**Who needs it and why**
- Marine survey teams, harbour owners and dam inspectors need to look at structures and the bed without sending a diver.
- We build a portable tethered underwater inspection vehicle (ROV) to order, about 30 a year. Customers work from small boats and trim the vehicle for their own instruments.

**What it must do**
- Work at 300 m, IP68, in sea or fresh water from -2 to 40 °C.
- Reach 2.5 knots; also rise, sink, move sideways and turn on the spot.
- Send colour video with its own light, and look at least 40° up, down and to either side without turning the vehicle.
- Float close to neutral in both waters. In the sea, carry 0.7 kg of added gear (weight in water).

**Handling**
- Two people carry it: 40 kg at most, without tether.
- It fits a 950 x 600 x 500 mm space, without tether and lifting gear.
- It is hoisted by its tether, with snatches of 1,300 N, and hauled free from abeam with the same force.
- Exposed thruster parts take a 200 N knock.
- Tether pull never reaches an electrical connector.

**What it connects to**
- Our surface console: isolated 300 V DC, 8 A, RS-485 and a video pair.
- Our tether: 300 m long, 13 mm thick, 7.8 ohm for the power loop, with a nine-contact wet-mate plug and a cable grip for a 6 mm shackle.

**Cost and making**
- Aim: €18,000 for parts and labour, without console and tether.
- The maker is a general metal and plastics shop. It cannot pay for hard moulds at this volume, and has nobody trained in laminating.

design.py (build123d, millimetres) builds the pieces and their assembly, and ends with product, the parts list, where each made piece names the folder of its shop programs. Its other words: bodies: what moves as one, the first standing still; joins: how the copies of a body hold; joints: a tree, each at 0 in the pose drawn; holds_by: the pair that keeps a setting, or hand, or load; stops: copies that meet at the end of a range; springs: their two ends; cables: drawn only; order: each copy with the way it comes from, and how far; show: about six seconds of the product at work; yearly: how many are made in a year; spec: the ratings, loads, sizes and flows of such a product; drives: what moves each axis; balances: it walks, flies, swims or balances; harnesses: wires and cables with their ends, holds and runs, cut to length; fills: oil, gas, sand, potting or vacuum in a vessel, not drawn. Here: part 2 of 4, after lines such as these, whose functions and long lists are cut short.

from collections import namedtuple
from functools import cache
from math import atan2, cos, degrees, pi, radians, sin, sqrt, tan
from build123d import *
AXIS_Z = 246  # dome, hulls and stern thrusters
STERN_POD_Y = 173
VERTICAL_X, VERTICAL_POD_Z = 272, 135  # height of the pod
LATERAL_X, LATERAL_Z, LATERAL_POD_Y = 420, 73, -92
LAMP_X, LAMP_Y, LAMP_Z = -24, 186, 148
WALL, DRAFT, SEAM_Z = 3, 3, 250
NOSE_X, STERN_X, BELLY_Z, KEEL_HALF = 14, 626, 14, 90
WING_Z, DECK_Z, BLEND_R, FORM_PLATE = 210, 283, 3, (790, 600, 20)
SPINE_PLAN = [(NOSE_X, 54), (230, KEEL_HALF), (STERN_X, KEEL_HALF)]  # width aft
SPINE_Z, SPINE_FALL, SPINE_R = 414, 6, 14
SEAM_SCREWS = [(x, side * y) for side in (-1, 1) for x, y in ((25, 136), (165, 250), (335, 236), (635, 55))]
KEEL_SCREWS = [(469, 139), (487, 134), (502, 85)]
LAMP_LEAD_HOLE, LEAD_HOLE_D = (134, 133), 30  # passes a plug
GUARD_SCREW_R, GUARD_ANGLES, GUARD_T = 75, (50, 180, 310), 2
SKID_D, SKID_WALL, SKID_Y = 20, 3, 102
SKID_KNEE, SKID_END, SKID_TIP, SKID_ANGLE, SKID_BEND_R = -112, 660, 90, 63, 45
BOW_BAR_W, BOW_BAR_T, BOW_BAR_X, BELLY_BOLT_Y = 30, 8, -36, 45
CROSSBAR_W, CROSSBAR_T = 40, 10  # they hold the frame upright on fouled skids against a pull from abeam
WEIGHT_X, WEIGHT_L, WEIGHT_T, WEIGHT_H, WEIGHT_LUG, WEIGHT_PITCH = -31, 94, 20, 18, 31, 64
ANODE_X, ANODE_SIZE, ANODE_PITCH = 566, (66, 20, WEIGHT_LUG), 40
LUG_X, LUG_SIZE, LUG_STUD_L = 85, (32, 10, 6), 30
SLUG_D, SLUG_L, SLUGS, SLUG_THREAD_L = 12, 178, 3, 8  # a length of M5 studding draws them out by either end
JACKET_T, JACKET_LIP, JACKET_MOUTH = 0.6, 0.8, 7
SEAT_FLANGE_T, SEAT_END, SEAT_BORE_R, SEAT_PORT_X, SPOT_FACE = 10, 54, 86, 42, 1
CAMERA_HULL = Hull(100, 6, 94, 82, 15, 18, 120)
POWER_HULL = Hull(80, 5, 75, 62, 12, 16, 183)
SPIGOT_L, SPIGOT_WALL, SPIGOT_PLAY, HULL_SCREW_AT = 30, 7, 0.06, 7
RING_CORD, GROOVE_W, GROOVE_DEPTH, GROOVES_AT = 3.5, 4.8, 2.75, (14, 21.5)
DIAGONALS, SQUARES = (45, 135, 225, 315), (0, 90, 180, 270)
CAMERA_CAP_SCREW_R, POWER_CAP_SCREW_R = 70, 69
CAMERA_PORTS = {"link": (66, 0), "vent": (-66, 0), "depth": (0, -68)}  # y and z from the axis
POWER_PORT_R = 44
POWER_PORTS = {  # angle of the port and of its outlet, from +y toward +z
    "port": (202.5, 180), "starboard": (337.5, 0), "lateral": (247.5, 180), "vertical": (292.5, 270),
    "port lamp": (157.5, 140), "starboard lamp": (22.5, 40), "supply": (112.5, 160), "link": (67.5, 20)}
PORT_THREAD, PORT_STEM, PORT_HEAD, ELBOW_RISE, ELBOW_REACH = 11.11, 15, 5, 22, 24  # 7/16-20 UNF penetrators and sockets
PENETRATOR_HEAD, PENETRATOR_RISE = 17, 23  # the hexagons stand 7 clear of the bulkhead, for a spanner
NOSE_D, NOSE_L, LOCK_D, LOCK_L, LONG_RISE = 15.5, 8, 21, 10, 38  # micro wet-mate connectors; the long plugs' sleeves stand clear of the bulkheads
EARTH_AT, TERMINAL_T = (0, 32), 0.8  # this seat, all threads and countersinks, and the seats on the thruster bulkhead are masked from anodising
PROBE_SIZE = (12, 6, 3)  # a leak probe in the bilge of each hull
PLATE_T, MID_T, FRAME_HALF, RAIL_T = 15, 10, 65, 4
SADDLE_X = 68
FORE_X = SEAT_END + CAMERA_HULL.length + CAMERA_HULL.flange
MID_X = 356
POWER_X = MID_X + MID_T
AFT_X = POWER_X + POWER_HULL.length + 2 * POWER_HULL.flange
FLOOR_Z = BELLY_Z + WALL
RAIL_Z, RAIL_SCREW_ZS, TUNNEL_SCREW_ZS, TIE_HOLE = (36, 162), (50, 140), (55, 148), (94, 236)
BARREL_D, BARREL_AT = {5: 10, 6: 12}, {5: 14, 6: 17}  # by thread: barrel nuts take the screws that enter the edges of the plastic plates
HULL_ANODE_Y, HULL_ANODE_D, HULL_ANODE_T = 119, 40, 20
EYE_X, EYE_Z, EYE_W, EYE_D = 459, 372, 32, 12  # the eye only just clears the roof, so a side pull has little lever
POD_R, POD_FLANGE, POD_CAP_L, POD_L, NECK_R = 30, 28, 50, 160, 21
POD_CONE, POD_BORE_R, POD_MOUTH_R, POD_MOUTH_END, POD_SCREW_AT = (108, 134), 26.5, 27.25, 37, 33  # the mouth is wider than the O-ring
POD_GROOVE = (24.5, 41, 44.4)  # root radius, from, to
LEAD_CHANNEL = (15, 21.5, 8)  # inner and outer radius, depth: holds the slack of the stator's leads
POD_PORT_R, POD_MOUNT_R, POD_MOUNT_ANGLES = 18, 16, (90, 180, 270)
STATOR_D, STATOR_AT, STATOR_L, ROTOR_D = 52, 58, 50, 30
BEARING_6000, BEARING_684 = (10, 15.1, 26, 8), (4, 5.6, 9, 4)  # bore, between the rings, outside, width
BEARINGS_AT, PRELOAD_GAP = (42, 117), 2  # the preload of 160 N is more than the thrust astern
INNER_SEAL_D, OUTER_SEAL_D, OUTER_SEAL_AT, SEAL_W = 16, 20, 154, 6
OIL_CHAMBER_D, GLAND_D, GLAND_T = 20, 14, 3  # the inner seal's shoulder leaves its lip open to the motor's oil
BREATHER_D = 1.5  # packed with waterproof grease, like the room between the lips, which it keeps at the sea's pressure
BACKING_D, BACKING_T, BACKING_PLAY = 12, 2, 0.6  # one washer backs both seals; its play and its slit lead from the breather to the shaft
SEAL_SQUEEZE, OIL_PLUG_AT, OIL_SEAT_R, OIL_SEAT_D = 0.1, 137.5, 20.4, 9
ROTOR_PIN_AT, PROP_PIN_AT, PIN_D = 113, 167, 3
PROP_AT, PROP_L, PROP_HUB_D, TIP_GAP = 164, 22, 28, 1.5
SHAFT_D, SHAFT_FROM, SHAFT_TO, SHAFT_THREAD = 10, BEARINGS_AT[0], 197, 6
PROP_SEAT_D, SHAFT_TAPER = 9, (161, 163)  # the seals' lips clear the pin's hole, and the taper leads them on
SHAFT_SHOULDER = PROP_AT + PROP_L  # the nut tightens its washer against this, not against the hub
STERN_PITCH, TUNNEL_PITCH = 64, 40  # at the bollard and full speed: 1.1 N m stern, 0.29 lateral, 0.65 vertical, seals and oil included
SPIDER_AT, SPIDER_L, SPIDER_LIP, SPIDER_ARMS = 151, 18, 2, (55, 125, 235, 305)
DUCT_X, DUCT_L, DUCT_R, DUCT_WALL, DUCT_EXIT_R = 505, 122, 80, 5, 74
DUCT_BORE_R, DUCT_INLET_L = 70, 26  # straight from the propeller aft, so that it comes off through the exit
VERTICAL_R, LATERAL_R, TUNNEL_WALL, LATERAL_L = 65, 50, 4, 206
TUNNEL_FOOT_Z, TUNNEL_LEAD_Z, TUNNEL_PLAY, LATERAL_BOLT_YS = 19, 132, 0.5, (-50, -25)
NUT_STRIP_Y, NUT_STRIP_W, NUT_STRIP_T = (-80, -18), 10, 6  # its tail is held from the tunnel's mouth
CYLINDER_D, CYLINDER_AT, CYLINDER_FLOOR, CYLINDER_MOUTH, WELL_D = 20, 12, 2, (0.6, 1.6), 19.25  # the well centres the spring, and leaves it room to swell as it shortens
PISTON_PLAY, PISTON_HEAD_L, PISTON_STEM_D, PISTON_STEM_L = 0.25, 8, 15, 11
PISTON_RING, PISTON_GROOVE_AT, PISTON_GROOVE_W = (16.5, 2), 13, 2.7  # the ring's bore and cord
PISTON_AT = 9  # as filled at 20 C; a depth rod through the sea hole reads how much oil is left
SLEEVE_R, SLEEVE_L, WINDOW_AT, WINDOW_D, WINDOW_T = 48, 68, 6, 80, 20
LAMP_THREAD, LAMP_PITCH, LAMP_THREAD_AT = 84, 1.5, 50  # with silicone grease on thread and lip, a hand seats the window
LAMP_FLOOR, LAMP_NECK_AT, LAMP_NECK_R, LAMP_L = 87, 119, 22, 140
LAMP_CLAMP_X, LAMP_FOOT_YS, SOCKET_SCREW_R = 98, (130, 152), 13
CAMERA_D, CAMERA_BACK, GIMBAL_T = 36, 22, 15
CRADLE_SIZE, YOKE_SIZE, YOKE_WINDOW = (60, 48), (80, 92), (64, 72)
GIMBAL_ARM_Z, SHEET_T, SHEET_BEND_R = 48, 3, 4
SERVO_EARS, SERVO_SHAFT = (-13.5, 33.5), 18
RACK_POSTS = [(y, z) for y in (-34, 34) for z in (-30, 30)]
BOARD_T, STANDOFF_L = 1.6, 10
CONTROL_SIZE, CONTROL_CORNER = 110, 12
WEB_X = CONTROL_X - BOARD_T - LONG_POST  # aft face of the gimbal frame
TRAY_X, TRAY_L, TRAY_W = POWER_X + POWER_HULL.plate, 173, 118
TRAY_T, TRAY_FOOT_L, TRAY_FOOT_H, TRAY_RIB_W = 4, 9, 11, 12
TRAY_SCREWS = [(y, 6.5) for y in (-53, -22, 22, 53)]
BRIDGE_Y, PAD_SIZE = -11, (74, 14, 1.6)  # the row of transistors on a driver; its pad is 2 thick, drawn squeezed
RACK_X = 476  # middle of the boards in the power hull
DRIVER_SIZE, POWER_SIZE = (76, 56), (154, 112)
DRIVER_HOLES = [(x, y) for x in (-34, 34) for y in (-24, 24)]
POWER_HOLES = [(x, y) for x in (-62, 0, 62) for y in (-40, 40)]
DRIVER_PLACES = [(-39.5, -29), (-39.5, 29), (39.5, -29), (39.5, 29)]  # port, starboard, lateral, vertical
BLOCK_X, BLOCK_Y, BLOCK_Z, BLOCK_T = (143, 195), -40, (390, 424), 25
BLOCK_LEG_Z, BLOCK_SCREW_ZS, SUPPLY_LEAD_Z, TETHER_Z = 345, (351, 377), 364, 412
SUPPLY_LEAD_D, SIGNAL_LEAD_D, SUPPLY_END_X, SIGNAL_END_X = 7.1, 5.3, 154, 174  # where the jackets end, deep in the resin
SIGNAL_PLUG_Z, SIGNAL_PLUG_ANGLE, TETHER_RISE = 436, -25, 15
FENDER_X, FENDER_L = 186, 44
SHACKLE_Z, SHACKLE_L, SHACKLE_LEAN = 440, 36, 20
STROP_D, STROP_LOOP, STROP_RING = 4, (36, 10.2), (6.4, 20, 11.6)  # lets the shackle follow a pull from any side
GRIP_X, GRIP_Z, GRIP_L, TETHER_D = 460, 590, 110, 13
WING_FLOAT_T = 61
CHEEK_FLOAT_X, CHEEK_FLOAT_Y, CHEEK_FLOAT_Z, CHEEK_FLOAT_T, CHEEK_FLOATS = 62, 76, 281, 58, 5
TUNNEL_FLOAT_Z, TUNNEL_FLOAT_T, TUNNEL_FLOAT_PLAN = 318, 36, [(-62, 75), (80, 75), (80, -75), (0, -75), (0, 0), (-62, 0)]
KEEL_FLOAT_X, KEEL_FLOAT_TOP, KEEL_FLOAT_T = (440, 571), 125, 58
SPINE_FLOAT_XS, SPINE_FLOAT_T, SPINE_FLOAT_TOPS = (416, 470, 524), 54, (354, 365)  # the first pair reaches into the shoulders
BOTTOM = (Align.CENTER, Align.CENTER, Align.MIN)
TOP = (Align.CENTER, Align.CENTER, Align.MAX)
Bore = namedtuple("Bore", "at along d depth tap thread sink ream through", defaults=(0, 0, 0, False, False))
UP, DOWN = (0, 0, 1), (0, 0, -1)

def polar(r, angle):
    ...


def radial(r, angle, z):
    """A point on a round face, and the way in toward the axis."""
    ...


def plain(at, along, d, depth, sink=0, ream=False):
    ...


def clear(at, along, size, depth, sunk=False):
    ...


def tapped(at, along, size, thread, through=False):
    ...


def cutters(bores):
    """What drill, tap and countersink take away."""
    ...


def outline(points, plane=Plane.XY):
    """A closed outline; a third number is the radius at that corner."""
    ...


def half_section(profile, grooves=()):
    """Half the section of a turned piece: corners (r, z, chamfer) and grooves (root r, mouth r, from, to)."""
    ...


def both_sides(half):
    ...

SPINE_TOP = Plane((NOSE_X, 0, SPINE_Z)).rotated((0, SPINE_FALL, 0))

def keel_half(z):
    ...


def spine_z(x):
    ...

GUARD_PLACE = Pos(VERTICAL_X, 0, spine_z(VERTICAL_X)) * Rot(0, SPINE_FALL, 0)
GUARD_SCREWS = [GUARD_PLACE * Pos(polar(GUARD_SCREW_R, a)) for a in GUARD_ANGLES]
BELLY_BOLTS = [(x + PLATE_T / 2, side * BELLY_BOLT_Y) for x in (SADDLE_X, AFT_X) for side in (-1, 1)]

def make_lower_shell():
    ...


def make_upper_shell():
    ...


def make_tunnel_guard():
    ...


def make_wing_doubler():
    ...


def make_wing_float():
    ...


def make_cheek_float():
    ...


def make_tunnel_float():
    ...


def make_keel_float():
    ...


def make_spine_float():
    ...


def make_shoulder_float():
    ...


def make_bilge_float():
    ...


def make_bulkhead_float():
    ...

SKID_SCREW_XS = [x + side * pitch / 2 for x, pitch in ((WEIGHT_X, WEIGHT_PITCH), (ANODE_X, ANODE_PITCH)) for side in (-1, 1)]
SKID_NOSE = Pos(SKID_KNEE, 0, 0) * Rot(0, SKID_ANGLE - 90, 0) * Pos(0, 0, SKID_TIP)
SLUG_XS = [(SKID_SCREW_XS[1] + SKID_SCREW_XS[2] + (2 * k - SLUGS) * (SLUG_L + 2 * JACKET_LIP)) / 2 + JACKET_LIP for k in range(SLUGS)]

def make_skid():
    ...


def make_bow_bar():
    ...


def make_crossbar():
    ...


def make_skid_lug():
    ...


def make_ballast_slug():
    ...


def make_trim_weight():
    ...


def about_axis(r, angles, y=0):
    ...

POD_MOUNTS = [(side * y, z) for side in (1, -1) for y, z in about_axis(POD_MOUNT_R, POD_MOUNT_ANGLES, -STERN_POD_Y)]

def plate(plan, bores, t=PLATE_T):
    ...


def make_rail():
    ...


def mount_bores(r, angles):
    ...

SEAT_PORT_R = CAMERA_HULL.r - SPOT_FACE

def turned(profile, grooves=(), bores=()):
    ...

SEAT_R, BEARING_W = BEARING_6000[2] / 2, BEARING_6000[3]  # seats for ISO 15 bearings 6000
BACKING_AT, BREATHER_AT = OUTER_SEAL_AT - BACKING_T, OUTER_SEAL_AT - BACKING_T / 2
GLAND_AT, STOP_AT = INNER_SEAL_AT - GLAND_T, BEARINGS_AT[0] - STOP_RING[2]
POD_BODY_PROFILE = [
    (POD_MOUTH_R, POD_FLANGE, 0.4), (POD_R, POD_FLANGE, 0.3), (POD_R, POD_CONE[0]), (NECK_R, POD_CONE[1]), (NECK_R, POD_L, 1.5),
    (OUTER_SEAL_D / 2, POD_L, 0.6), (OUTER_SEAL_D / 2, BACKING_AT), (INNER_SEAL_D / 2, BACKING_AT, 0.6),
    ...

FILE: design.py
OIL_PORT = tapped(*radial(OIL_SEAT_R, 0, OIL_PLUG_AT), 4, OIL_SEAT_R - OIL_CHAMBER_D / 2, True)
POD_BODY_BORES = [*[clear(*radial(POD_R, a, POD_SCREW_AT), 3, POD_R - POD_MOUTH_R, True) for a in DIAGONALS],
                  *[tapped(*radial(NECK_R, a, SPIDER_AT), 4, 6.6) for a in SPIDER_ARMS], OIL_PORT,
                  plain(*radial(NECK_R, 180, BREATHER_AT), BREATHER_D, NECK_R - OUTER_SEAL_D / 2)]
POD_CAP_PROFILE = [(0, 0), (POD_R, 0, 1.5), (POD_R, POD_FLANGE, 0.3), (POD_MOUTH_R - SPIGOT_PLAY, POD_FLANGE),
                   (POD_MOUTH_R - SPIGOT_PLAY, POD_MOUTH_END - 0.5), (POD_BORE_R - SPIGOT_PLAY, POD_MOUTH_END + 0.5), (POD_BORE_R - SPIGOT_PLAY, POD_CAP_L, 0.8),
                   (SEAT_R, POD_CAP_L, 0.5), (SEAT_R, STOP_AT), (CYLINDER_D / 2 + CYLINDER_MOUTH[0], STOP_AT), (CYLINDER_D / 2, STOP_AT - CYLINDER_MOUTH[1]),
                   (CYLINDER_D / 2, CYLINDER_AT), (WELL_D / 2, CYLINDER_AT), (WELL_D / 2, CYLINDER_FLOOR), (0, CYLINDER_FLOOR)]
POD_CAP_GROOVES = [(POD_GROOVE[0], POD_BORE_R, *POD_GROOVE[1:])]
POD_CAP_BORES = [tapped((POD_PORT_R, 0, 0), UP, PORT_THREAD, PORT_STEM + 0.5), plain((POD_PORT_R, 0, 0), UP, 6, POD_CAP_L),
                 *mount_bores(POD_MOUNT_R, POD_MOUNT_ANGLES), *[tapped(*radial(POD_MOUTH_R, a, POD_SCREW_AT), 3, 6.2) for a in DIAGONALS],
                 clear((0, 0, 0), UP, 4, CYLINDER_FLOOR)]  # the sea hole
PISTON_R, PISTON_L = (CYLINDER_D - PISTON_PLAY) / 2, PISTON_STEM_L + PISTON_HEAD_L
PISTON_PROFILE = [(0, 0), (PISTON_STEM_D / 2, 0, 1), (PISTON_STEM_D / 2, PISTON_STEM_L), (PISTON_R, PISTON_STEM_L, 0.3), (PISTON_R, PISTON_L, 0.3), (0, PISTON_L)]
PISTON_GROOVES = [(PISTON_RING[0] / 2, PISTON_R, PISTON_GROOVE_AT, PISTON_GROOVE_AT + PISTON_GROOVE_W)]
PISTON_BORES = [tapped((0, 0, 0), UP, 4, 8)]  # for the screw that holds it back while the pod is built and filled
PISTON_RANGE = [CYLINDER_FLOOR - PISTON_AT, STOP_AT - PISTON_L - PISTON_AT]
PISTON_SPRING_L = PISTON_AT + PISTON_STEM_L - CYLINDER_FLOOR
SHAFT_PROFILE = [(0, SHAFT_FROM), (SHAFT_D / 2, SHAFT_FROM, 0.5), (SHAFT_D / 2, SHAFT_TAPER[0]), (PROP_SEAT_D / 2, SHAFT_TAPER[1]),
                 (PROP_SEAT_D / 2, SHAFT_SHOULDER), (SHAFT_THREAD / 2, SHAFT_SHOULDER), (SHAFT_THREAD / 2, SHAFT_TO, 0.7), (0, SHAFT_TO)]
SHAFT_GROOVES = [(2.3, SHAFT_THREAD / 2, SHAFT_SHOULDER, SHAFT_SHOULDER + 2)]
SHAFT_BORES = [plain(*radial(d / 2, 0, z), PIN_D, d, ream=True) for d, z in ((SHAFT_D, ROTOR_PIN_AT), (PROP_SEAT_D, PROP_PIN_AT))]
DUCT_AT, DUCT_INLET_R = DUCT_X - POWER_X, DUCT_R - DUCT_WALL
DUCT_PROFILE = [(DUCT_INLET_R, 0, 1.2), (DUCT_R, 0, 1.2), (DUCT_R, 45), (DUCT_EXIT_R, DUCT_L, 1.5), (DUCT_BORE_R, DUCT_L, 0.5), (DUCT_BORE_R, DUCT_INLET_L)]
DUCT_BORES = [clear(*radial(DUCT_R, a, SPIDER_AT - DUCT_AT), 4, DUCT_R - DUCT_BORE_R, True) for a in SPIDER_ARMS]
LATERAL_BORES = [clear(*radial(LATERAL_R, a, LATERAL_POD_Y + SPIDER_AT), 4, TUNNEL_WALL, True) for a in SPIDER_ARMS]
LATERAL_BORES += [clear(*radial(LATERAL_R, 270, y), 4, TUNNEL_WALL) for y in LATERAL_BOLT_YS]
TUNNEL_TOP_Z = round(spine_z(VERTICAL_X)) - WALL - 1
VERTICAL_BORES = [*[clear(*radial(VERTICAL_R, a + 180, VERTICAL_POD_Z + SPIDER_AT), 4, TUNNEL_WALL, True) for a in SPIDER_ARMS],
                  *[clear(*radial(VERTICAL_R, a, z), 4, TUNNEL_WALL) for a in (90, 270) for z in TUNNEL_SCREW_ZS],
                  plain(*radial(VERTICAL_R, 10, TUNNEL_LEAD_Z), LEAD_HOLE_D, TUNNEL_WALL + 2)]


def make_pod_body():
    with BuildPart() as body:
        add(turned(POD_BODY_PROFILE, bores=POD_BODY_BORES))
        with Locations(Plane(OIL_PORT.at, z_dir=OIL_PORT.along)):
            Cylinder(OIL_SEAT_D / 2, SPOT_FACE, align=TOP, mode=Mode.SUBTRACT)
    return body.part


def make_pod_cap():
    inner, outer, depth = LEAD_CHANNEL
    return turned(POD_CAP_PROFILE, [*POD_CAP_GROOVES, (inner, outer, POD_CAP_L - depth, POD_CAP_L)], POD_CAP_BORES)


def make_compensator_piston():
    return turned(PISTON_PROFILE, PISTON_GROOVES, PISTON_BORES)


def backing_plan():
    with BuildSketch() as plan:
        Circle((OUTER_SEAL_D - BACKING_PLAY) / 2)
        Circle(BACKING_D / 2, mode=Mode.SUBTRACT)
        Rectangle(OUTER_SEAL_D, BREATHER_D, align=(Align.MAX, Align.CENTER), mode=Mode.SUBTRACT)
    return plan.sketch


def make_backing_washer():
    with BuildPart() as washer:
        extrude(backing_plan(), BACKING_T)
    return washer.part


def make_propeller_shaft():
    return turned(SHAFT_PROFILE, SHAFT_GROOVES, SHAFT_BORES)


def make_stern_duct():
    return turned(DUCT_PROFILE, bores=DUCT_BORES)


def make_lateral_tunnel():
    with BuildPart() as tunnel:
        Cylinder(LATERAL_R, LATERAL_L)
        Cylinder(LATERAL_R - TUNNEL_WALL, LATERAL_L, mode=Mode.SUBTRACT)
        add(cutters(LATERAL_BORES), mode=Mode.SUBTRACT)
    return tunnel.part


NUT_STRIP_BORES = [tapped((0, y, 0), UP, 4, NUT_STRIP_T, True) for y in LATERAL_BOLT_YS]


def make_nut_strip():
    start, end = NUT_STRIP_Y
    with BuildPart() as strip:
        with Locations((0, (start + end) / 2, 0)):
            Box(NUT_STRIP_W, end - start, NUT_STRIP_T, align=BOTTOM)
        add(cutters(NUT_STRIP_BORES), mode=Mode.SUBTRACT)
    return strip.part


def make_vertical_tunnel():
    with BuildPart() as tunnel:
        with BuildSketch(Plane.XY.offset(TUNNEL_FOOT_Z)):
            Circle(VERTICAL_R)
            Circle(VERTICAL_R - TUNNEL_WALL, mode=Mode.SUBTRACT)
        extrude(amount=SPINE_Z)
        split(bisect_by=Plane((0, 0, TUNNEL_TOP_Z), z_dir=SPINE_TOP.z_dir), keep=Keep.BOTTOM)
        add(cutters(VERTICAL_BORES), mode=Mode.SUBTRACT)
    return tunnel.part


def spider(bore_r, taper=0):
    """A ring on the pod's neck, whose lip keeps the seals in, and four faired arms with a screw through each."""
    half, tip = SPIDER_L / 2, bore_r - 0.1
    lip, end = OUTER_SEAL_D / 2 - 2, half + SPIDER_LIP
    with BuildPart() as part:
        for angle in SPIDER_ARMS:
            with BuildSketch(Plane.YZ.rotated((0, 0, angle))):
                Ellipse(4.5, half - 0.5)
            extrude(amount=bore_r + 3)
        revolve(half_section([(NECK_R + 1, -half), (tip + taper * half, -half), (tip - taper * half, half), (NECK_R + 1, half)]), Axis.Z, mode=Mode.INTERSECT)
        revolve(half_section([(NECK_R + 0.1, -half), (NECK_R + 3, -half), (NECK_R + 3, end, 1.5), (lip, end), (lip, half), (NECK_R + 0.1, half)]), Axis.Z)
        add(cutters([clear(*radial(bore_r + 1, a, 0), 4, bore_r - NECK_R + 1) for a in SPIDER_ARMS]), mode=Mode.SUBTRACT)
        add(cutters([plain(*radial(NECK_R + 4, 180, BREATHER_AT - SPIDER_AT), 4, 4)]), mode=Mode.SUBTRACT)
    return part.part


def make_stern_spider():
    taper = (DUCT_INLET_R - DUCT_BORE_R) / DUCT_INLET_L
    return spider(DUCT_INLET_R - taper * (SPIDER_AT - DUCT_AT), taper)


def make_lateral_spider():
    return spider(LATERAL_R - TUNNEL_WALL)


def make_vertical_spider():
    return spider(VERTICAL_R - TUNNEL_WALL)


def propeller(bore_r, pitch, hand):
    """Three blades of constant pitch, whose sections push alike both ways; hand 1 is right-handed."""
    tip, root = bore_r - TIP_GAP, PROP_HUB_D / 2 - 5
    with BuildPart() as blade:
        for span, chord, thick in ((0, 17, 8.5), (0.3, 0.2 * tip + 12, 6), (0.65, 0.33 * tip + 5, 3.8), (1, 0.33 * tip + 2, 2.2)):
            r = root + span * (tip + 1 - root)
            slope = hand * degrees(atan2(pitch, 2 * pi * r))
            with BuildSketch(Plane((r, 0, PROP_L / 2), x_dir=(0, *polar(1, slope)), z_dir=(1, 0, 0))):
                with BuildLine():
                    for turn in (0, 180):
                        EllipticalCenterArc((0, 0), chord / 2, thick / 2, 0, arc_size=180, rotation=turn)
                make_face()
        loft()
        Cylinder(tip, 4 * PROP_L, rotation=(0, 0, 180), mode=Mode.INTERSECT)
    with BuildPart() as part:
        Cylinder(PROP_HUB_D / 2, PROP_L, rotation=(0, 0, 60), align=BOTTOM)
        chamfer(part.edges().sort_by(Axis.Z)[-1], 2)
        with PolarLocations(0, 3):
            add(blade.part)
        Cylinder(PROP_SEAT_D / 2 + 0.1, PROP_L, align=BOTTOM, mode=Mode.SUBTRACT)
        Box(21, PIN_D + 0.2, PROP_PIN_AT - PROP_AT + PIN_D / 2, align=BOTTOM, mode=Mode.SUBTRACT)  # slot for the drive pin
    return part.part


def make_port_propeller():
    return propeller(DUCT_BORE_R, STERN_PITCH, -1)


def make_starboard_propeller():
    return propeller(DUCT_BORE_R, STERN_PITCH, 1)


def make_lateral_propeller():
    return propeller(LATERAL_R - TUNNEL_WALL, TUNNEL_PITCH, 1)


def make_vertical_propeller():
    return propeller(VERTICAL_R - TUNNEL_WALL, TUNNEL_PITCH, 1)


# ======== Lamps
WINDOW_SEAT, THREAD_R, LAMP_RING_R, LAMP_RING_DEPTH = WINDOW_AT + WINDOW_T, LAMP_THREAD / 2, 37, 2
SLEEVE_PROFILE = [(36, 0), (SLEEVE_R - 5, 0), (SLEEVE_R - 1.5, 2), (SLEEVE_R, 7), (SLEEVE_R, SLEEVE_L, 1), (THREAD_R, SLEEVE_L),
                  (THREAD_R, LAMP_THREAD_AT - 2), (WINDOW_D / 2 + 0.4, LAMP_THREAD_AT - 2), (WINDOW_D / 2 + 0.4, WINDOW_AT), (34, WINDOW_AT)]
SLEEVE_GROOVES = [(THREAD_R + 0.4, WINDOW_D / 2, LAMP_THREAD_AT - 5, LAMP_THREAD_AT - 1)]
LAMP_PROFILE = [(33, WINDOW_SEAT, 0.3), (LAMP_RING_R, WINDOW_SEAT), (LAMP_RING_R, WINDOW_SEAT + LAMP_RING_DEPTH), (WINDOW_D / 2 + 0.2, WINDOW_SEAT + LAMP_RING_DEPTH),
                (WINDOW_D / 2 + 0.2, LAMP_THREAD_AT), (THREAD_R, LAMP_THREAD_AT, 1), (THREAD_R, LAMP_FLOOR + 4), (LAMP_NECK_R, LAMP_NECK_AT),
                (LAMP_NECK_R, LAMP_L, 1.5), (0, LAMP_L), (0, LAMP_L - PORT_STEM), (8, LAMP_L - PORT_STEM), (8, LAMP_FLOOR), (33, LAMP_FLOOR)]
LAMP_GROOVES = [(THREAD_R - 1.4, THREAD_R, SLEEVE_L, SLEEVE_L + 4)]
LAMP_BORES = [tapped((0, 0, LAMP_L), DOWN, PORT_THREAD, PORT_STEM, True), *[tapped((side * SOCKET_SCREW_R, 0, LAMP_FLOOR), UP, 3, 7) for side in (-1, 1)]]
CLAMP_SCREW_AT, CLAMP_LUG, CLAMP_SLIT, CLAMP_TOP = 32, 10, 4.5, WING_Z - LAMP_Z
CLAMP_BORES = [*[tapped((LAMP_Y - y, CLAMP_TOP, PLATE_T / 2), (0, -1, 0), 5, 15) for y in LAMP_FOOT_YS],
               tapped((CLAMP_SCREW_AT, -CLAMP_LUG, PLATE_T / 2), (0, 1, 0), 5, 27),
               clear((CLAMP_SCREW_AT, -CLAMP_LUG, PLATE_T / 2), (0, 1, 0), 5, CLAMP_LUG - CLAMP_SLIT / 2)]


def make_lamp_sleeve():
    return turned(SLEEVE_PROFILE, SLEEVE_GROOVES)


def make_lamp_body():
    return turned(LAMP_PROFILE, LAMP_GROOVES, LAMP_BORES)


def lamp_clamp_plan():
    """A slit ring round the lamp's neck, with an arm that runs inboard and up to the wing."""
    inboard, outboard = LAMP_Y - LAMP_FOOT_YS[0] + 8, LAMP_Y - LAMP_FOOT_YS[1] - 8
    with BuildSketch() as plan:
        Circle(LAMP_NECK_R + 6)
        add(outline([(0, -CLAMP_LUG), (CLAMP_SCREW_AT + 9, -CLAMP_LUG, 2), (CLAMP_SCREW_AT + 9, 16, 8), (inboard, CLAMP_TOP - 20, 8),
                     (inboard, CLAMP_TOP), (outboard, CLAMP_TOP), (0, 20)]))
        fillet([v for v in plan.vertices() if abs(Vector(v).length - LAMP_NECK_R - 6) < 0.01 and abs(v.Y) > 1], 4)
        Circle(LAMP_NECK_R, mode=Mode.SUBTRACT)
        Rectangle(50, CLAMP_SLIT, align=(Align.MIN, Align.CENTER), mode=Mode.SUBTRACT)
    return plan.sketch


def make_lamp_clamp():
    return plate(lamp_clamp_plan(), CLAMP_BORES)


# ======== Camera gimbal: yoke and cradle are drawn in the vehicle's y and z, about the dome's centre
def shaft_seat(at, along, depth):
    """A reamed hole for a servo's flatted shaft, and the thread for its set screw."""
    middle = Vector(at) + Vector(along) * 4.5
    return [Bore(at, along, 6, depth, ream=True), tapped((middle.X, middle.Y, -GIMBAL_T / 2), UP, 3, 6)]


CRADLE_BORES = [*shaft_seat((CRADLE_SIZE[0] / 2, 0, 0), (-1, 0, 0), 14), plain((-CRADLE_SIZE[0] / 2, 0, 0), (1, 0, 0), 4, 13, ream=True),
                tapped((0, CRADLE_SIZE[1] / 2, 0), (0, -1, 0), 3, 6, True)]
TILT_EAR_ZS = [-ear for ear in SERVO_EARS]
YOKE_BORES = [*shaft_seat((0, -YOKE_SIZE[1] / 2, 0), (0, 1, 0), 12), plain((0, YOKE_SIZE[1] / 2, 0), (0, -1, 0), 4, 11, ream=True),
              plain((-YOKE_SIZE[0] / 2, 0, 0), (1, 0, 0), BEARING_684[2], 9, ream=True), plain((YOKE_SIZE[0] / 2, 0, 0), (-1, 0, 0), 8, 8),
              *[tapped((YOKE_SIZE[0] / 2, z, 0), (-1, 0, 0), 3, 11, True) for z in TILT_EAR_ZS]]
GIMBAL_FRAME_BORES = [plain((0, 0, GIMBAL_ARM_Z + SHEET_T), DOWN, BEARING_684[2], SHEET_T + 1, ream=True),
                      *[tapped((x, 0, -GIMBAL_ARM_Z - SHEET_T), UP, 3, SHEET_T, True) for x in SERVO_EARS]]


def cradle_plan():
    with BuildSketch() as plan:
        RectangleRounded(*CRADLE_SIZE, 12)
        Circle(CAMERA_D / 2 + 0.05, mode=Mode.SUBTRACT)
    return plan.sketch


def yoke_plan():
    with BuildSketch() as plan:
        RectangleRounded(*YOKE_SIZE, 6)
        RectangleRounded(*YOKE_WINDOW, 6, mode=Mode.SUBTRACT)
    return plan.sketch


def make_camera_cradle():
    with BuildPart() as cradle:
        extrude(cradle_plan(), GIMBAL_T / 2, both=True)
        add(cutters(CRADLE_BORES), mode=Mode.SUBTRACT)
    return cradle.part


def make_pan_yoke():
    with BuildPart() as yoke:
        extrude(yoke_plan(), GIMBAL_T / 2, both=True)
        add(cutters(YOKE_BORES), mode=Mode.SUBTRACT)
    return yoke.part


ARM_ROOT_X, ARM_ROOT_W, WEB_HALF = WEB_X - SHEET_T - SHEET_BEND_R, 44, GIMBAL_ARM_Z - SHEET_BEND_R


def gimbal_arm(lower):
    tip = SERVO_EARS[0] - 5 if lower else -9
    with BuildSketch() as arm:
        add(outline(both_sides([(tip, 8, 6), (ARM_ROOT_X - 14, ARM_ROOT_W / 2), (ARM_ROOT_X, ARM_ROOT_W / 2)])))
        if lower:
            Circle(4, mode=Mode.SUBTRACT)
    return arm.sketch


def gimbal_web():
    """Two windows leave a bar to which the moving wires are tied."""
    with BuildSketch() as web:
        Rectangle(ARM_ROOT_W, 2 * WEB_HALF)
        RectangleRounded(82, 74, 6)
        with Locations((0, -15), (0, 15)):
            RectangleRounded(40, 24, 5, mode=Mode.SUBTRACT)
        with Locations(*RACK_POSTS):
            Circle(2.25, mode=Mode.SUBTRACT)
    return web.sketch


def make_gimbal_frame():
    outer = SHEET_BEND_R + SHEET_T
    with BuildPart() as frame:
        extrude(Plane.YZ.offset(WEB_X) * gimbal_web(), -SHEET_T)
        for side, quarter in ((1, Align.MIN), (-1, Align.MAX)):
            with BuildSketch(Plane.XZ):
                with Locations((ARM_ROOT_X, side * WEB_HALF)):
                    Circle(outer)
                    Circle(SHEET_BEND_R, mode=Mode.SUBTRACT)
                    Rectangle(outer, outer, align=(Align.MIN, quarter), mode=Mode.INTERSECT)
            extrude(amount=ARM_ROOT_W / 2, both=True)
            extrude(Plane.XY.offset(side * GIMBAL_ARM_Z) * gimbal_arm(side < 0), side * SHEET_T)
        add(cutters(GIMBAL_FRAME_BORES), mode=Mode.SUBTRACT)
    return frame.part


# ======== Tray and boards
STANDOFFS_BELOW = [(RACK_X + x + u, y + v) for x, y in DRIVER_PLACES for u, v in DRIVER_HOLES]
STANDOFFS_ABOVE = [(RACK_X + x, y) for x, y in POWER_HOLES]
TRAY_BORES = [plain((x - TRAY_X, y, -TRAY_T / 2), UP, 4.2, TRAY_T) for x, y in STANDOFFS_BELOW + STANDOFFS_ABOVE]  # for M3 self-clinching standoffs
TRAY_BORES += [clear((0, y, z), (1, 0, 0), 4, TRAY_FOOT_L) for y, z in TRAY_SCREWS]
TRAY_RIB_Y, TRAY_RIB_H = DRIVER_PLACES[1][1] + BRIDGE_Y, STANDOFF_L - TRAY_T - PAD_SIZE[2]

def tray_plan():
    return outline(both_sides([(0, TRAY_W / 2, 2), (TRAY_L, TRAY_W / 2, 2)]))


def make_board_tray():
    with BuildPart() as tray:
        extrude(Plane.XY.offset(-TRAY_T / 2) * tray_plan(), TRAY_T / 2 + TRAY_FOOT_H)
        with Locations((TRAY_FOOT_L, 0, TRAY_T / 2)):
            Box(TRAY_L, 2 * TRAY_W, TRAY_FOOT_H, align=(Align.MIN, Align.CENTER, Align.MIN), mode=Mode.SUBTRACT)
        with Locations(*[(TRAY_L / 2, side * TRAY_RIB_Y, -TRAY_T / 2) for side in (-1, 1)]):
            Box(TRAY_L, TRAY_RIB_W, TRAY_RIB_H, align=TOP)
        add(cutters(TRAY_BORES), mode=Mode.SUBTRACT)
    return tray.part


def board(size, corner, holes, hole_d):
    with BuildPart() as part:
        with BuildSketch() as plan:
            Rectangle(*size)
            chamfer(plan.vertices(), corner)
            with Locations(*holes):
                Circle(hole_d / 2, mode=Mode.SUBTRACT)
        extrude(amount=BOARD_T)
    return part.part


DRIVER_BOARD = (DRIVER_SIZE, 1, DRIVER_HOLES, 3.4)
POWER_BOARD = (POWER_SIZE, 3, POWER_HOLES, 3.4)
CONTROL_BOARD = ((CONTROL_SIZE, CONTROL_SIZE), CONTROL_CORNER, RACK_POSTS, 4.5)


def make_motor_driver_board():
    return board(*DRIVER_BOARD)


def make_power_board():
    return board(*POWER_BOARD)


def make_control_board():
    return board(*CONTROL_BOARD)


# ======== Junction block: drawn in the vehicle's x and z, port side up
# One pocket holds the splices. Socket and leads fill its only three holes, and it is poured full while it faces up
SPLICE_PLAN, SPLICE_DEPTH = [(147, 354), (170, 354), (170, 382), (180, 382), (180, 421), (157, 421), (157, 395), (147, 395)], 19
SOCKET_Z = TETHER_Z + 2
BLOCK_BORES = [tapped((BLOCK_X[1], SOCKET_Z, BLOCK_T / 2), (*polar(-1, TETHER_RISE), 0), PORT_THREAD, PORT_STEM + 5),
               Bore((BLOCK_X[0], TETHER_Z, BLOCK_T / 2), (1, 0, 0), SIGNAL_LEAD_D + 0.2, 17),
               Bore((FORE_X, SUPPLY_LEAD_Z, BLOCK_T / 2), (-1, 0, 0), SUPPLY_LEAD_D + 0.2, 20),
               *[tapped((FORE_X, z, BLOCK_T / 2), (-1, 0, 0), 4, 11.2) for z in BLOCK_SCREW_ZS]]


def junction_plan():
    (front, back), (low, high) = BLOCK_X, BLOCK_Z
    seat = [(back - (z - SOCKET_Z) * tan(radians(TETHER_RISE)), z) for z in (low, high)]
    return outline([(front, BLOCK_LEG_Z, 2), (FORE_X, BLOCK_LEG_Z), (FORE_X, low, 4.5), *seat, (front, high, 2)])


def splice_pocket():
    return outline([(x, z, 4.5) for x, z in SPLICE_PLAN])


def make_junction_fender():
    """An angle over the spine's edge beside the block, about the axis of the round."""
    r = SPINE_R + 0.1
    section = [(r, -5), (r, r, r), (-1, r), (-10, r + 0.4), (-10, r + 4, 1), (r + 5, r + 4, 6), (r + 5, -5, 1)]
    with BuildPart() as fender:
        extrude(outline(section), FENDER_L / 2, both=True)
    return fender.part


def make_junction_block():
    with BuildPart() as block:
        extrude(junction_plan(), BLOCK_T)
        extrude(Plane.XY.offset(BLOCK_T) * splice_pocket(), -SPLICE_DEPTH, mode=Mode.SUBTRACT)
        add(cutters(BLOCK_BORES), mode=Mode.SUBTRACT)
    return block.part


# ======== Bought parts
@cache
def make_screw(head, size, length):
    """ISO 4762 cap, ISO 7380 button or ISO 10642 countersunk head."""
    r = size / 2
    if head == "cap":
        head_r, top, key = {3: 2.75, 4: 3.5, 5: 4.25}[size], size, {3: 2.5, 4: 3, 5: 4}[size]
        shape = [(r, 0), (head_r, 0), (head_r, top, 0.3)]
    elif head == "button":
        head_r, top, key = {3: 2.85, 4: 3.8, 5: 4.75, 6: 5.25}[size], 0.55 * size, {3: 2, 4: 2.5, 5: 3, 6: 4}[size]
        shape = [(r, 0), (head_r, 0), (head_r, 0.15 * top), (0.8 * head_r, 0.6 * top), (0.48 * head_r, top)]
    else:
        top, key = 0, {3: 2, 4: 2.5}[size]
        shape = [(r, -0.62 * size), (1.12 * size, 0)]
    with BuildPart() as screw:
        revolve(half_section([(0, -length), (r, -length, 0.1 * size), *shape, (0, top)]), Axis.Z)
        with BuildSketch(Plane.XY.offset(top)):
            RegularPolygon(key / 2, 6, major_radius=False)
        extrude(amount=-0.4 * size, mode=Mode.SUBTRACT)
    return screw.part


def hexagon(flats, height):
    with BuildPart() as prism:
        with BuildSketch():
            RegularPolygon(flats / 2, 6, major_radius=False)
        extrude(amount=height)
    return prism.part


@cache
def make_lock_nut(size):
    flats, body, height = {4: (7, 3.2, 5), 5: (8, 4.7, 6.2), 6: (10, 5.2, 7)}[size]
    with BuildPart() as nut:
        add(hexagon(flats, body))
        Cylinder(0.45 * flats, height, align=BOTTOM)
        Cylinder(size / 2, height, align=BOTTOM, mode=Mode.SUBTRACT)
    return nut.part


@cache
def make_ring(bore, outside, width, edge=0):
    """A bearing's ring, a washer or a spacer."""
    broken = (edge,) if edge else ()
    return turned([(bore / 2, 0), (outside / 2, 0, *broken), (outside / 2, width, *broken), (bore / 2, width)])


@cache
def make_bearing_ring(outer):
    bore, middle, outside, width = BEARING_6000
    race = [(middle / 2, width), (middle / 2, width - 3), (middle / 2 + 0.4, width - 3), (middle / 2 + 0.4, 3), (middle / 2, 3), (middle / 2, 0)]
    return turned([*race, (outside / 2, 0, 0.3), (outside / 2, width, 0.3)] if outer else [*race, (bore / 2, 0), (bore / 2, width)])


@cache
def make_pin(d, length):
    return turned([(0, 0), (d / 2, 0, 0.3), (d / 2, length, 0.3), (0, length)])


@cache
def make_barrel_nut(size):
    with BuildPart() as nut:
        Cylinder(BARREL_D[size] / 2 - 0.02, PLATE_T - 1, rotation=(0, 90, 0))
        Cylinder(size / 2, BARREL_D[size], rotation=(0, 0, 90), mode=Mode.SUBTRACT)
    return nut.part


@cache
def make_set_screw(length):
    with BuildPart() as screw:
        revolve(half_section([(0, -length), (1.5, -length, 0.35), (1.5, 0), (0, 0)]), Axis.Z)
        add(hexagon(1.5, -1.5), mode=Mode.SUBTRACT)
    return screw.part


@cache
def make_o_ring(bore, cord):
    with BuildPart() as ring:
        Torus((bore + cord) / 2, cord / 2)
    return ring.part


@cache
def make_lip_seal(outside):
    r, shaft = (outside + SEAL_SQUEEZE) / 2, SHAFT_D / 2
    return turned([(shaft + 0.2, 0), (r, 0, 0.3), (r, SEAL_W), (r - 1.2, SEAL_W), (r - 1.2, 3), (shaft + 1, 3), (shaft + 1, 5.5), (shaft + 0.3, 5.5), (shaft, 5), (shaft, 4)])


@cache
def make_stator():
    return turned([(17, -6), (23.5, -6, 2), (23.5, 0), (STATOR_D / 2, 0), (STATOR_D / 2, STATOR_L, 0.5), (23.5, STATOR_L), (23.5, STATOR_L + 7, 2),
                   (17, STATOR_L + 7), (17, STATOR_L), (ROTOR_D / 2 + 0.5, STATOR_L), (ROTOR_D / 2 + 0.5, 0), (17, 0)])


@cache
def make_rotor():
    """Magnets on a sleeve that reaches from bearing to bearing."""
    start, end, bore = BEARINGS_AT[0] + BEARING_W, BEARINGS_AT[1], SHAFT_D / 2 + 0.02
    return turned([(bore, start), (7, start), (7, STATOR_AT), (ROTOR_D / 2, STATOR_AT), (ROTOR_D / 2, STATOR_AT + STATOR_L), (7, STATOR_AT + STATOR_L),
                   (7, end), (bore, end)], bores=[plain(*radial(8, 0, ROTOR_PIN_AT), PIN_D, 15)])


def port_fitting(head):
    """The 7/16-20 stem and the hexagon that all hull fittings share."""
    with BuildPart() as fitting:
        Cylinder(PORT_THREAD / 2, PORT_STEM, align=TOP)
        add(hexagon(16, head))
    return fitting.part


def elbow(rise):
    with BuildPart() as boot:
        with BuildSketch(Plane.XY.offset(rise)):
            add(outline([(-8, 0), (ELBOW_REACH, 0), (ELBOW_REACH, 4.5), (13, 5.8), (-8, 5.8, 3)]))
        revolve(axis=Axis((0, 0, rise), (1, 0, 0)))
        Cylinder(5.5, rise, align=BOTTOM)
    return boot.part


@cache
def make_penetrator():
    with BuildPart() as penetrator:
        add(port_fitting(PENETRATOR_HEAD))
        add(elbow(PENETRATOR_RISE))
    return penetrator.part


@cache
def make_vent_plug():
    with BuildPart() as plug:
        add(port_fitting(PORT_HEAD))
        Cylinder(5, PLATE_T, align=BOTTOM)
    return plug.part


def make_depth_sensor():
    with BuildPart() as sensor:
        add(port_fitting(10))
        with Locations((0, 0, 10)):
            Cylinder(2, 3, align=TOP, mode=Mode.SUBTRACT)
    return sensor.part


@cache
def make_bulkhead_socket():
    with BuildPart() as socket:
        add(port_fitting(PORT_HEAD))
        with Locations((0, 0, PORT_HEAD + NOSE_L)):
            Cylinder(NOSE_D / 2, NOSE_L, align=TOP)
            Cylinder(5, 10, align=TOP, mode=Mode.SUBTRACT)
    return socket.part


PLUG_FACE = [(0, -1), (5, -1, 0.5), (5, NOSE_L), (NOSE_D / 2, NOSE_L), (NOSE_D / 2, 0), (LOCK_D / 2, 0, 1)]  # the sleeve screws onto the socket's nose


def make_tether_plug():
    return turned([*PLUG_FACE, (LOCK_D / 2, 22, 1), (9, 22), (8.5, 46), (0, 46)])


@cache
def make_angled_plug(rise=ELBOW_RISE):
    sleeve = LOCK_L + rise - ELBOW_RISE
    with BuildPart() as plug:
        add(elbow(rise - PORT_HEAD))
        split(bisect_by=Plane.XY.offset(NOSE_L + 1))
        revolve(half_section([*PLUG_FACE, (LOCK_D / 2, sleeve, 1), (0, sleeve)]), Axis.Z)
    return plug.part


def make_potting():
    with BuildPart() as resin:
        extrude(Plane.XY.offset(BLOCK_T - 1) * splice_pocket(), 1 - SPLICE_DEPTH)
        for x, z, d, way in ((SUPPLY_END_X, SUPPLY_LEAD_Z, SUPPLY_LEAD_D, 1), (SIGNAL_END_X, TETHER_Z, SIGNAL_LEAD_D, -1)):
            with Locations(Plane((x, z, BLOCK_T / 2), z_dir=(way, 0, 0))):
                Cylinder(d / 2 + 0.1, BLOCK_T, align=BOTTOM, mode=Mode.SUBTRACT)
    return resin.part


@cache
def make_leak_probe():
    with BuildPart() as probe:
        Box(*PROBE_SIZE, align=BOTTOM)
    return probe.part


def make_tow_rope():
    """A rope strop, with a soft eye hitched through the tow bar and a ring for the shackle's pin; drawn in place."""
    (length, width), (bore, outside, thick) = STROP_LOOP, STROP_RING
    r, half = (width + STROP_D) / 2, (length - width) / 2
    middle = EYE_Z + (EYE_D + width) / 2 + half
    with BuildPart() as strop:
        with BuildLine(Plane((EYE_X, 0, middle), x_dir=(0, 1, 0), z_dir=(1, 0, 0))) as loop:
            for way in (1, -1):
                Line((way * r, -way * half), (way * r, way * half))
                ThreePointArc((way * r, way * half), (0, way * (half + r)), (-way * r, way * half))
        with BuildSketch(Plane.XY.offset(middle - half)):
            with Locations((EYE_X, r)):
                Circle(STROP_D / 2)
        sweep(path=loop.wire())
        with Locations((EYE_X, 0, middle + length / 2 - 2)):
            Cylinder(STROP_D, SHACKLE_Z - middle - length / 2 - 4, align=BOTTOM)
        add(Pos(EYE_X, thick / 2, SHACKLE_Z + 3 - bore / 2) * Rot(90, 0, 0) * make_ring(bore, outside, thick, 1.5))
    return strop.part


def make_shackle_bow():
    """A 6 mm D shackle, about the middle of its pin."""
    with BuildPart() as shackle:
        with BuildLine(Plane.YZ) as bow:
            Line((-9, 0), (-9, SHACKLE_L - 9))
            ThreePointArc((-9, SHACKLE_L - 9), (0, SHACKLE_L), (9, SHACKLE_L - 9))
            Line((9, SHACKLE_L - 9), (9, 0))
        with BuildSketch():
            with Locations((0, -9)):
                Circle(2.8)
        sweep(path=bow.wire())
        with Locations((0, -9, 0), (0, 9, 0)):
            Cylinder(6, 6, rotation=(90, 0, 0))
        Cylinder(3, 30, rotation=(90, 0, 0), mode=Mode.SUBTRACT)
    return shackle.part


def make_shackle_pin():
    with BuildPart() as pin:
        revolve(half_section([(0, -13), (3, -13, 0.5), (3, 12), (5, 12), (5, 14), (0, 14)]), Axis.Z)
        with Locations((0, 0, 14)):
            Box(8, 3, 8, align=BOTTOM)
    return pin.part


SHACKLE_PLACE = Pos(EYE_X, 0, SHACKLE_Z) * Rot(0, -SHACKLE_LEAN, 0)
GRIP_EYE_R = 11
GRIP_EYE = (SHACKLE_PLACE * Pos(0, 0, SHACKLE_L + GRIP_EYE_R - 4.9)).position


def make_cable_grip():
    """A braided sleeve on the tether, whose two legs run down to a thimble; drawn in place."""
    crown = GRIP_EYE + Vector(0, 0, GRIP_EYE_R)
    with BuildPart() as grip:
        with Locations(GRIP_EYE):
            Torus(GRIP_EYE_R, 2, rotation=(90, 0, 0))
        for start, end in ((GRIP_EYE + Vector(-GRIP_EYE_R, 0, 1), Vector(GRIP_X - 8.5, 2, GRIP_Z + 8)), (crown, Vector(GRIP_X - 6.5, -6, GRIP_Z + 8))):
            with Locations(Plane(start, z_dir=end - start)):
                Cylinder(1.6, (end - start).length, align=BOTTOM)
        with Locations((GRIP_X, 0, GRIP_Z)):
            Cone(11, 8, GRIP_L, align=BOTTOM)
            Cylinder(TETHER_D / 2, GRIP_L, align=BOTTOM, mode=Mode.SUBTRACT)
    return grip.part


@cache
def make_bulb():
    return turned([(0, 0), (25, 0), (25, 3), (22, 13), (16, 23), (8, 30), (8, 45), (0, 45)])


@cache
def make_lamp_holder():
    with BuildPart() as holder:
        with BuildSketch():
            SlotCenterToCenter(2 * SOCKET_SCREW_R, 9)
            with GridLocations(2 * SOCKET_SCREW_R, 0, 2, 1):
                Circle(1.7, mode=Mode.SUBTRACT)
        extrude(amount=-3)
        Cylinder(9.5, 22, align=TOP)
        with Locations((0, 0, -14)):
            Cylinder(8, 8, align=TOP, mode=Mode.SUBTRACT)
    return holder.part


@cache
def make_lamp_window():
    return turned([(0, 0), (WINDOW_D / 2, 0, 0.5), (WINDOW_D / 2, WINDOW_T, 0.3), (0, WINDOW_T)])


def make_camera():
    r = CAMERA_D / 2
    return turned([(0, -58), (13, -56), (20, -70), (21, -70), (14, -50), (14, -36), (r, -36, 1), (r, CAMERA_BACK, 2), (0, CAMERA_BACK)])


@cache
def make_servo_case():
    middle = sum(SERVO_EARS) / 2
    with BuildPart() as case:
        with BuildSketch():
            with Locations((middle, 0)):
                RectangleRounded(40, 20, 3)
        extrude(amount=-26)
        with BuildSketch():
            with Locations((middle, 0)):
                RectangleRounded(55, 14, 3)
            with Locations(*[(x, 0) for x in SERVO_EARS]):
                Circle(1.7, mode=Mode.SUBTRACT)
        extrude(amount=-3)
        Cylinder(3.03, 12, align=TOP, mode=Mode.SUBTRACT)
    return case.part


@cache
def make_servo_shaft():
    with BuildPart() as shaft:
        revolve(half_section([(0, -12), (2.99, -12), (2.99, SERVO_SHAFT, 0.4), (0, SERVO_SHAFT)]), Axis.Z)
        with Locations((-3.5, 0, 4)):
            Box(2, 6, SERVO_SHAFT, align=BOTTOM, mode=Mode.SUBTRACT)
    return shaft.part


@cache
def make_post(length):
    with BuildPart() as post:
        add(hexagon(7, length))
        Cylinder(2, 8, align=TOP)
        with Locations((0, 0, length)):
            Cylinder(2, 10, align=TOP, mode=Mode.SUBTRACT)
    return post.part


@cache
def make_anode():
    with BuildPart() as anode:
        Box(*ANODE_SIZE, align=BOTTOM)
        chamfer(anode.edges().group_by(Axis.Z)[-1], 3)
        with GridLocations(ANODE_PITCH, 0, 2, 1):
            Hole(3)
    return anode.part


@cache
def make_slug_jacket():
    """As shrunk on, with its ends drawn in over the slug's."""
    r, mouth, end = SLUG_D / 2, JACKET_MOUTH / 2, SLUG_L + JACKET_LIP
    return turned([(mouth, 0), (mouth, -JACKET_LIP), (r + JACKET_T, -JACKET_LIP, 0.5), (r + JACKET_T, end, 0.5), (mouth, end), (mouth, SLUG_L), (r, SLUG_L), (r, 0)])


@cache
def make_gap_pad():
    with BuildPart() as pad:
        Box(*PAD_SIZE, align=TOP)
    return pad.part


@cache
def make_skid_plug():
    ribs = SKID_D / 2 - SKID_WALL + 0.03
    return turned([(0, -12), (ribs, -12, 1), (ribs, 0), (SKID_D / 2, 0), (SKID_D / 2, 4, 2.5), (0, 4)])


# ======== Places
AFT, FORE, PORT, STARBOARD = (1, 0, 0), (-1, 0, 0), (0, -1, 0), (0, 1, 0)
SIDES = (-1, 1)


def place(at, z_dir, x_dir=None):
    return Location(Plane(at, x_dir=x_dir, z_dir=z_dir))


def aft(x, y=0, z=AXIS_Z):
    return place((x, y, z), AFT, STARBOARD)


def fore(x, y=0, z=AXIS_Z):
    return place((x, y, z), FORE, PORT)


def outward(r, angle, z):
    return place((*polar(r, angle), z), (*polar(1, angle), 0))


def along(places, z):
    return [at * Pos(0, 0, z) for at in places]


FLIP, ACROSS = Rot(180, 0, 0), Rot(0, 90, 0)
SUNK = 0.12  # countersunk heads lie this far under the surface
PODS = [aft(POWER_X, -STERN_POD_Y), place((POWER_X, STERN_POD_Y, AXIS_Z), AFT, PORT),
        place((LATERAL_X, LATERAL_POD_Y, LATERAL_Z), STARBOARD, FORE), place((VERTICAL_X, 0, VERTICAL_POD_Z), UP, FORE)]
POD_ELBOWS = [pod * Pos(POD_PORT_R, 0, 0) * Rot(0, 0, turn) * FLIP for pod, turn in zip(PODS, (0, 0, 180, 180))]
POD_SCREWS = [pod * outward(POD_R - SUNK, a, POD_SCREW_AT) for pod in PODS for a in DIAGONALS]
OIL_PLUGS = [pod * outward(OIL_SEAT_R, 0, OIL_PLUG_AT) for pod in PODS]
PISTON_HEADS = along(PODS, PISTON_AT + PISTON_STEM_L)
SPIDER_SCREWS = [[pod * outward(r - SUNK, a, SPIDER_AT) for a in SPIDER_ARMS] for pod, r in zip(PODS, (DUCT_R, DUCT_R, LATERAL_R, VERTICAL_R))]
SLUG_PLACES = [aft(x, side * SKID_Y, SKID_WALL + JACKET_T + SLUG_D / 2) for x in SLUG_XS for side in SIDES]
LAMPS = [aft(LAMP_X, -LAMP_Y, LAMP_Z), place((LAMP_X, LAMP_Y, LAMP_Z), AFT, PORT)]
LAMP_ELBOWS = along(LAMPS, LAMP_L)
LAMP_CLAMPS = [aft(LAMP_CLAMP_X, -LAMP_Y, LAMP_Z), fore(LAMP_CLAMP_X + PLATE_T, LAMP_Y, LAMP_Z)]
HULL_JOINTS = [(fore(FORE_X - CAMERA_HULL.flange), CAMERA_HULL), (aft(SEAT_END), CAMERA_HULL),
               (aft(POWER_X + POWER_HULL.flange), POWER_HULL), (fore(AFT_X - POWER_HULL.flange), POWER_HULL)]
HULL_RINGS = [joint * Pos(0, 0, at + GROOVE_W / 2) for joint, _ in HULL_JOINTS for at in GROOVES_AT]
HULL_SCREWS = [joint * outward(hull.r - SUNK, a, HULL_SCREW_AT) for joint, hull in HULL_JOINTS for a in DIAGONALS]
HULL_ELBOWS = {name: aft(POWER_X) * Pos(polar(POWER_PORT_R, a)) * Rot(0, 0, outlet) * FLIP for name, (a, outlet) in POWER_PORTS.items()}
CAMERA_FITTINGS = {name: aft(FORE_X) * Pos(at) for name, at in CAMERA_PORTS.items()}
LINK_ELBOW = CAMERA_FITTINGS["link"] * Rot(0, 0, 80)
LEAD_SOCKETS = [*POD_ELBOWS, *LAMP_ELBOWS]
LEAK_PROBES = [joint * Pos(0, SPIGOT_WALL - hull.bore - PROBE_SIZE[1] / 2, SPIGOT_L) for joint, hull in HULL_JOINTS[::2]]
HULL_ANODES = [aft(POWER_X, side * HULL_ANODE_Y) for side in SIDES]
FRAME_NUTS = [place((x + PLATE_T / 2, side * (FRAME_HALF - BARREL_AT[5]), z), STARBOARD, AFT) for x in (SADDLE_X, FORE_X, AFT_X) for side in SIDES for z in RAIL_SCREW_ZS]
CAP_SCREWS = [aft(x + PLATE_T, y, z) for x, r in ((FORE_X, CAMERA_CAP_SCREW_R), (AFT_X, POWER_CAP_SCREW_R)) for y, z in about_axis(r, DIAGONALS)]
BULKHEAD_SCREWS = [fore(MID_X, y, z) for y, z in about_axis(POWER_CAP_SCREW_R, SQUARES) + POD_MOUNTS]
EARTH_STUD = aft(TRAY_X) * Pos(EARTH_AT)
RAIL_FACE = FRAME_HALF + RAIL_T
SERVOS = [Pos(0, 0, AXIS_Z - GIMBAL_ARM_Z - SHEET_T), place((0, YOKE_SIZE[0] / 2, AXIS_Z), PORT, DOWN)]
SERVO_SHAFTS = [SERVOS[0], place((0, YOKE_SIZE[0] / 2, AXIS_Z), PORT, AFT)]
TRUNNIONS = [Pos(0, 0, AXIS_Z + GIMBAL_ARM_Z), place((0, -YOKE_WINDOW[0] / 2 - 1, AXIS_Z), PORT)]
DRIVERS = [place((RACK_X + x, y, AXIS_Z + TRAY_T / 2 - STANDOFF_L), DOWN, AFT if y < 0 else FORE) for x, y in DRIVER_PLACES]
POWER_BOARD_Z = AXIS_Z - TRAY_T / 2 + STANDOFF_L
BLOCK_PLACE = place((0, BLOCK_Y + BLOCK_T / 2, 0), PORT, AFT)
TETHER_SOCKET = aft(BLOCK_X[1], BLOCK_Y, SOCKET_Z) * Rot(-TETHER_RISE, 0, 0)
SPINE_FLARE = degrees(atan2(KEEL_HALF - SPINE_PLAN[0][1], SPINE_PLAN[1][0] - NOSE_X))
SPINE_FLANK = Plane(Pos(NOSE_X, -SPINE_PLAN[0][1], SEAM_Z) * Rot(0, 0, -SPINE_FLARE) * Rot(90 - DRAFT, 0, 0))
SPINE_EDGE = SPINE_TOP.offset(-SPINE_R).intersect(SPINE_FLANK.offset(-SPINE_R))  # axis of the round along the port side
FENDER_PLACE = place(Plane.YZ.offset(FENDER_X).intersect(SPINE_EDGE), SPINE_TOP.z_dir.cross(SPINE_FLANK.z_dir), SPINE_TOP.z_dir)
SIGNAL_SOCKET = Pos(SEAT_PORT_X, 0, AXIS_Z + SEAT_PORT_R) * Rot(0, 0, SIGNAL_PLUG_ANGLE)


def on_flanks(points, y):
    return [place((x, side * (y(z) if callable(y) else y), z), (0, side, 0)) for side in SIDES for x, z in points]


TUNNEL_SCREWS = on_flanks([(VERTICAL_X, z) for z in TUNNEL_SCREW_ZS], RAIL_FACE)

if __name__ == "__main__":
    skid, crossbar, trim_weight, rail, wing_float = make_skid(), make_crossbar(), make_trim_weight(), make_rail(), make_wing_float()
    pod_body, pod_cap, shaft, stern_duct, stern_spider = make_pod_body(), make_pod_cap(), make_propeller_shaft(), make_stern_duct(), make_stern_spider()
    lamp_body, lamp_sleeve, lamp_clamp, driver_board = make_lamp_body(), make_lamp_sleeve(), make_lamp_clamp(), make_motor_driver_board()
    spine_float, shoulder_float, bilge_float, keel_float = make_spine_float(), make_shoulder_float(), make_bilge_float(), make_keel_float()
    doubler, cheek_float, lug, slug = make_wing_doubler(), make_cheek_float(), make_skid_lug(), make_ballast_slug()
    piston, backing_washer, bulkhead_float = make_compensator_piston(), make_backing_washer(), make_bulkhead_float()
    assembly = Compound(children=[
        *[Pos(0, side * SKID_Y, SKID_D / 2) * skid for side in SIDES],  # Skid
        Pos(BOW_BAR_X, 0, BELLY_Z - BOW_BAR_T / 2) * make_bow_bar(),  # Bow bar-1
        *[Pos(x + PLATE_T / 2, 0, BELLY_Z - CROSSBAR_T / 2) * crossbar for x in (SADDLE_X, AFT_X)],  # Crossbar
        *[Pos(LUG_X, side * SKID_Y, SKID_D) * lug for side in SIDES],  # Skid lug
        *[Pos(LUG_X, side * SKID_Y, SKID_D) * make_pin(4, LUG_STUD_L) for side in SIDES],  # Lug stud
        *[at * slug for at in SLUG_PLACES],  # Ballast slug
        *[at * make_slug_jacket() for at in SLUG_PLACES],  # Slug jacket
        *[Pos(0, side * SKID_Y, SKID_D / 2) * end * make_skid_plug() for end in (SKID_NOSE, aft(SKID_END, 0, 0)) for side in SIDES],  # Skid plug
        *[place((WEIGHT_X, side * SKID_Y + WEIGHT_T / 2, SKID_D), PORT, AFT) * trim_weight for side in SIDES],  # Trim weight
        *[Pos(ANODE_X, side * SKID_Y, SKID_D) * make_anode() for side in SIDES],  # Anode
        *[Pos(x, side * SKID_Y, SKID_D + WEIGHT_LUG) * make_screw("button", 5, 50) for x in SKID_SCREW_XS for side in SIDES],  # Skid screw
        make_lower_shell(),  # Lower shell-1
        make_upper_shell(),  # Upper shell-1
        *[Pos(x, y, SEAM_Z + WALL) * make_screw("button", 4, 20) for x, y in SEAM_SCREWS],  # Seam screw
        *[Pos(x, y, SEAM_Z - WALL) * FLIP * make_lock_nut(4) for x, y in SEAM_SCREWS],  # Seam nut
        *[Pos(x, y, BELLY_Z - CROSSBAR_T) * FLIP * make_screw("button", 6, 35) for x, y in BELLY_BOLTS],  # Belly screw
        *[Pos(x, y, FLOOR_Z + BARREL_AT[6]) * make_barrel_nut(6) for x, y in BELLY_BOLTS],  # Belly barrel nut
        *[at * make_screw("button", 4, 20) for at in on_flanks(KEEL_SCREWS, lambda z: keel_half(z + 3.8))],  # Keel screw
        *[at * make_ring(4.2, 14, 13) for at in on_flanks(KEEL_SCREWS[:2], RAIL_FACE)],  # Long keel buffer
        *[at * make_ring(4.2, 14, 10) for at in on_flanks(KEEL_SCREWS[2:], RAIL_FACE)],  # Short keel buffer
        GUARD_PLACE * make_tunnel_guard(),  # Tunnel guard-1
        *[at * make_screw("button", 4, 12) for at in along(GUARD_SCREWS, GUARD_T)],  # Guard screw
        *[at * FLIP * make_lock_nut(4) for at in along(GUARD_SCREWS, -WALL)],  # Guard nut
        *[Pos(0, 0, DECK_Z - WALL - WING_FLOAT_T / 2) * Rot(turn, 0, 0) * wing_float for turn in (180, 0)],  # Wing float
        *[way(CHEEK_FLOAT_X + (k + 0.5) * CHEEK_FLOAT_T, 0, 0) * cheek_float for k in range(CHEEK_FLOATS) for way in (fore, aft)],  # Cheek float
        Pos(VERTICAL_X, 0, TUNNEL_FLOAT_Z) * make_tunnel_float(),  # Tunnel float-1
        *[place((0, y, 0), PORT, AFT) * keel_float for y in (0, KEEL_FLOAT_T)],  # Keel float
        *[way(SPINE_FLOAT_XS[0], 0, 0) * shoulder_float for way in (fore, aft)],  # Shoulder float
        *[way(x, 0, 0) * spine_float for x in SPINE_FLOAT_XS[1:] for way in (fore, aft)],  # Spine float
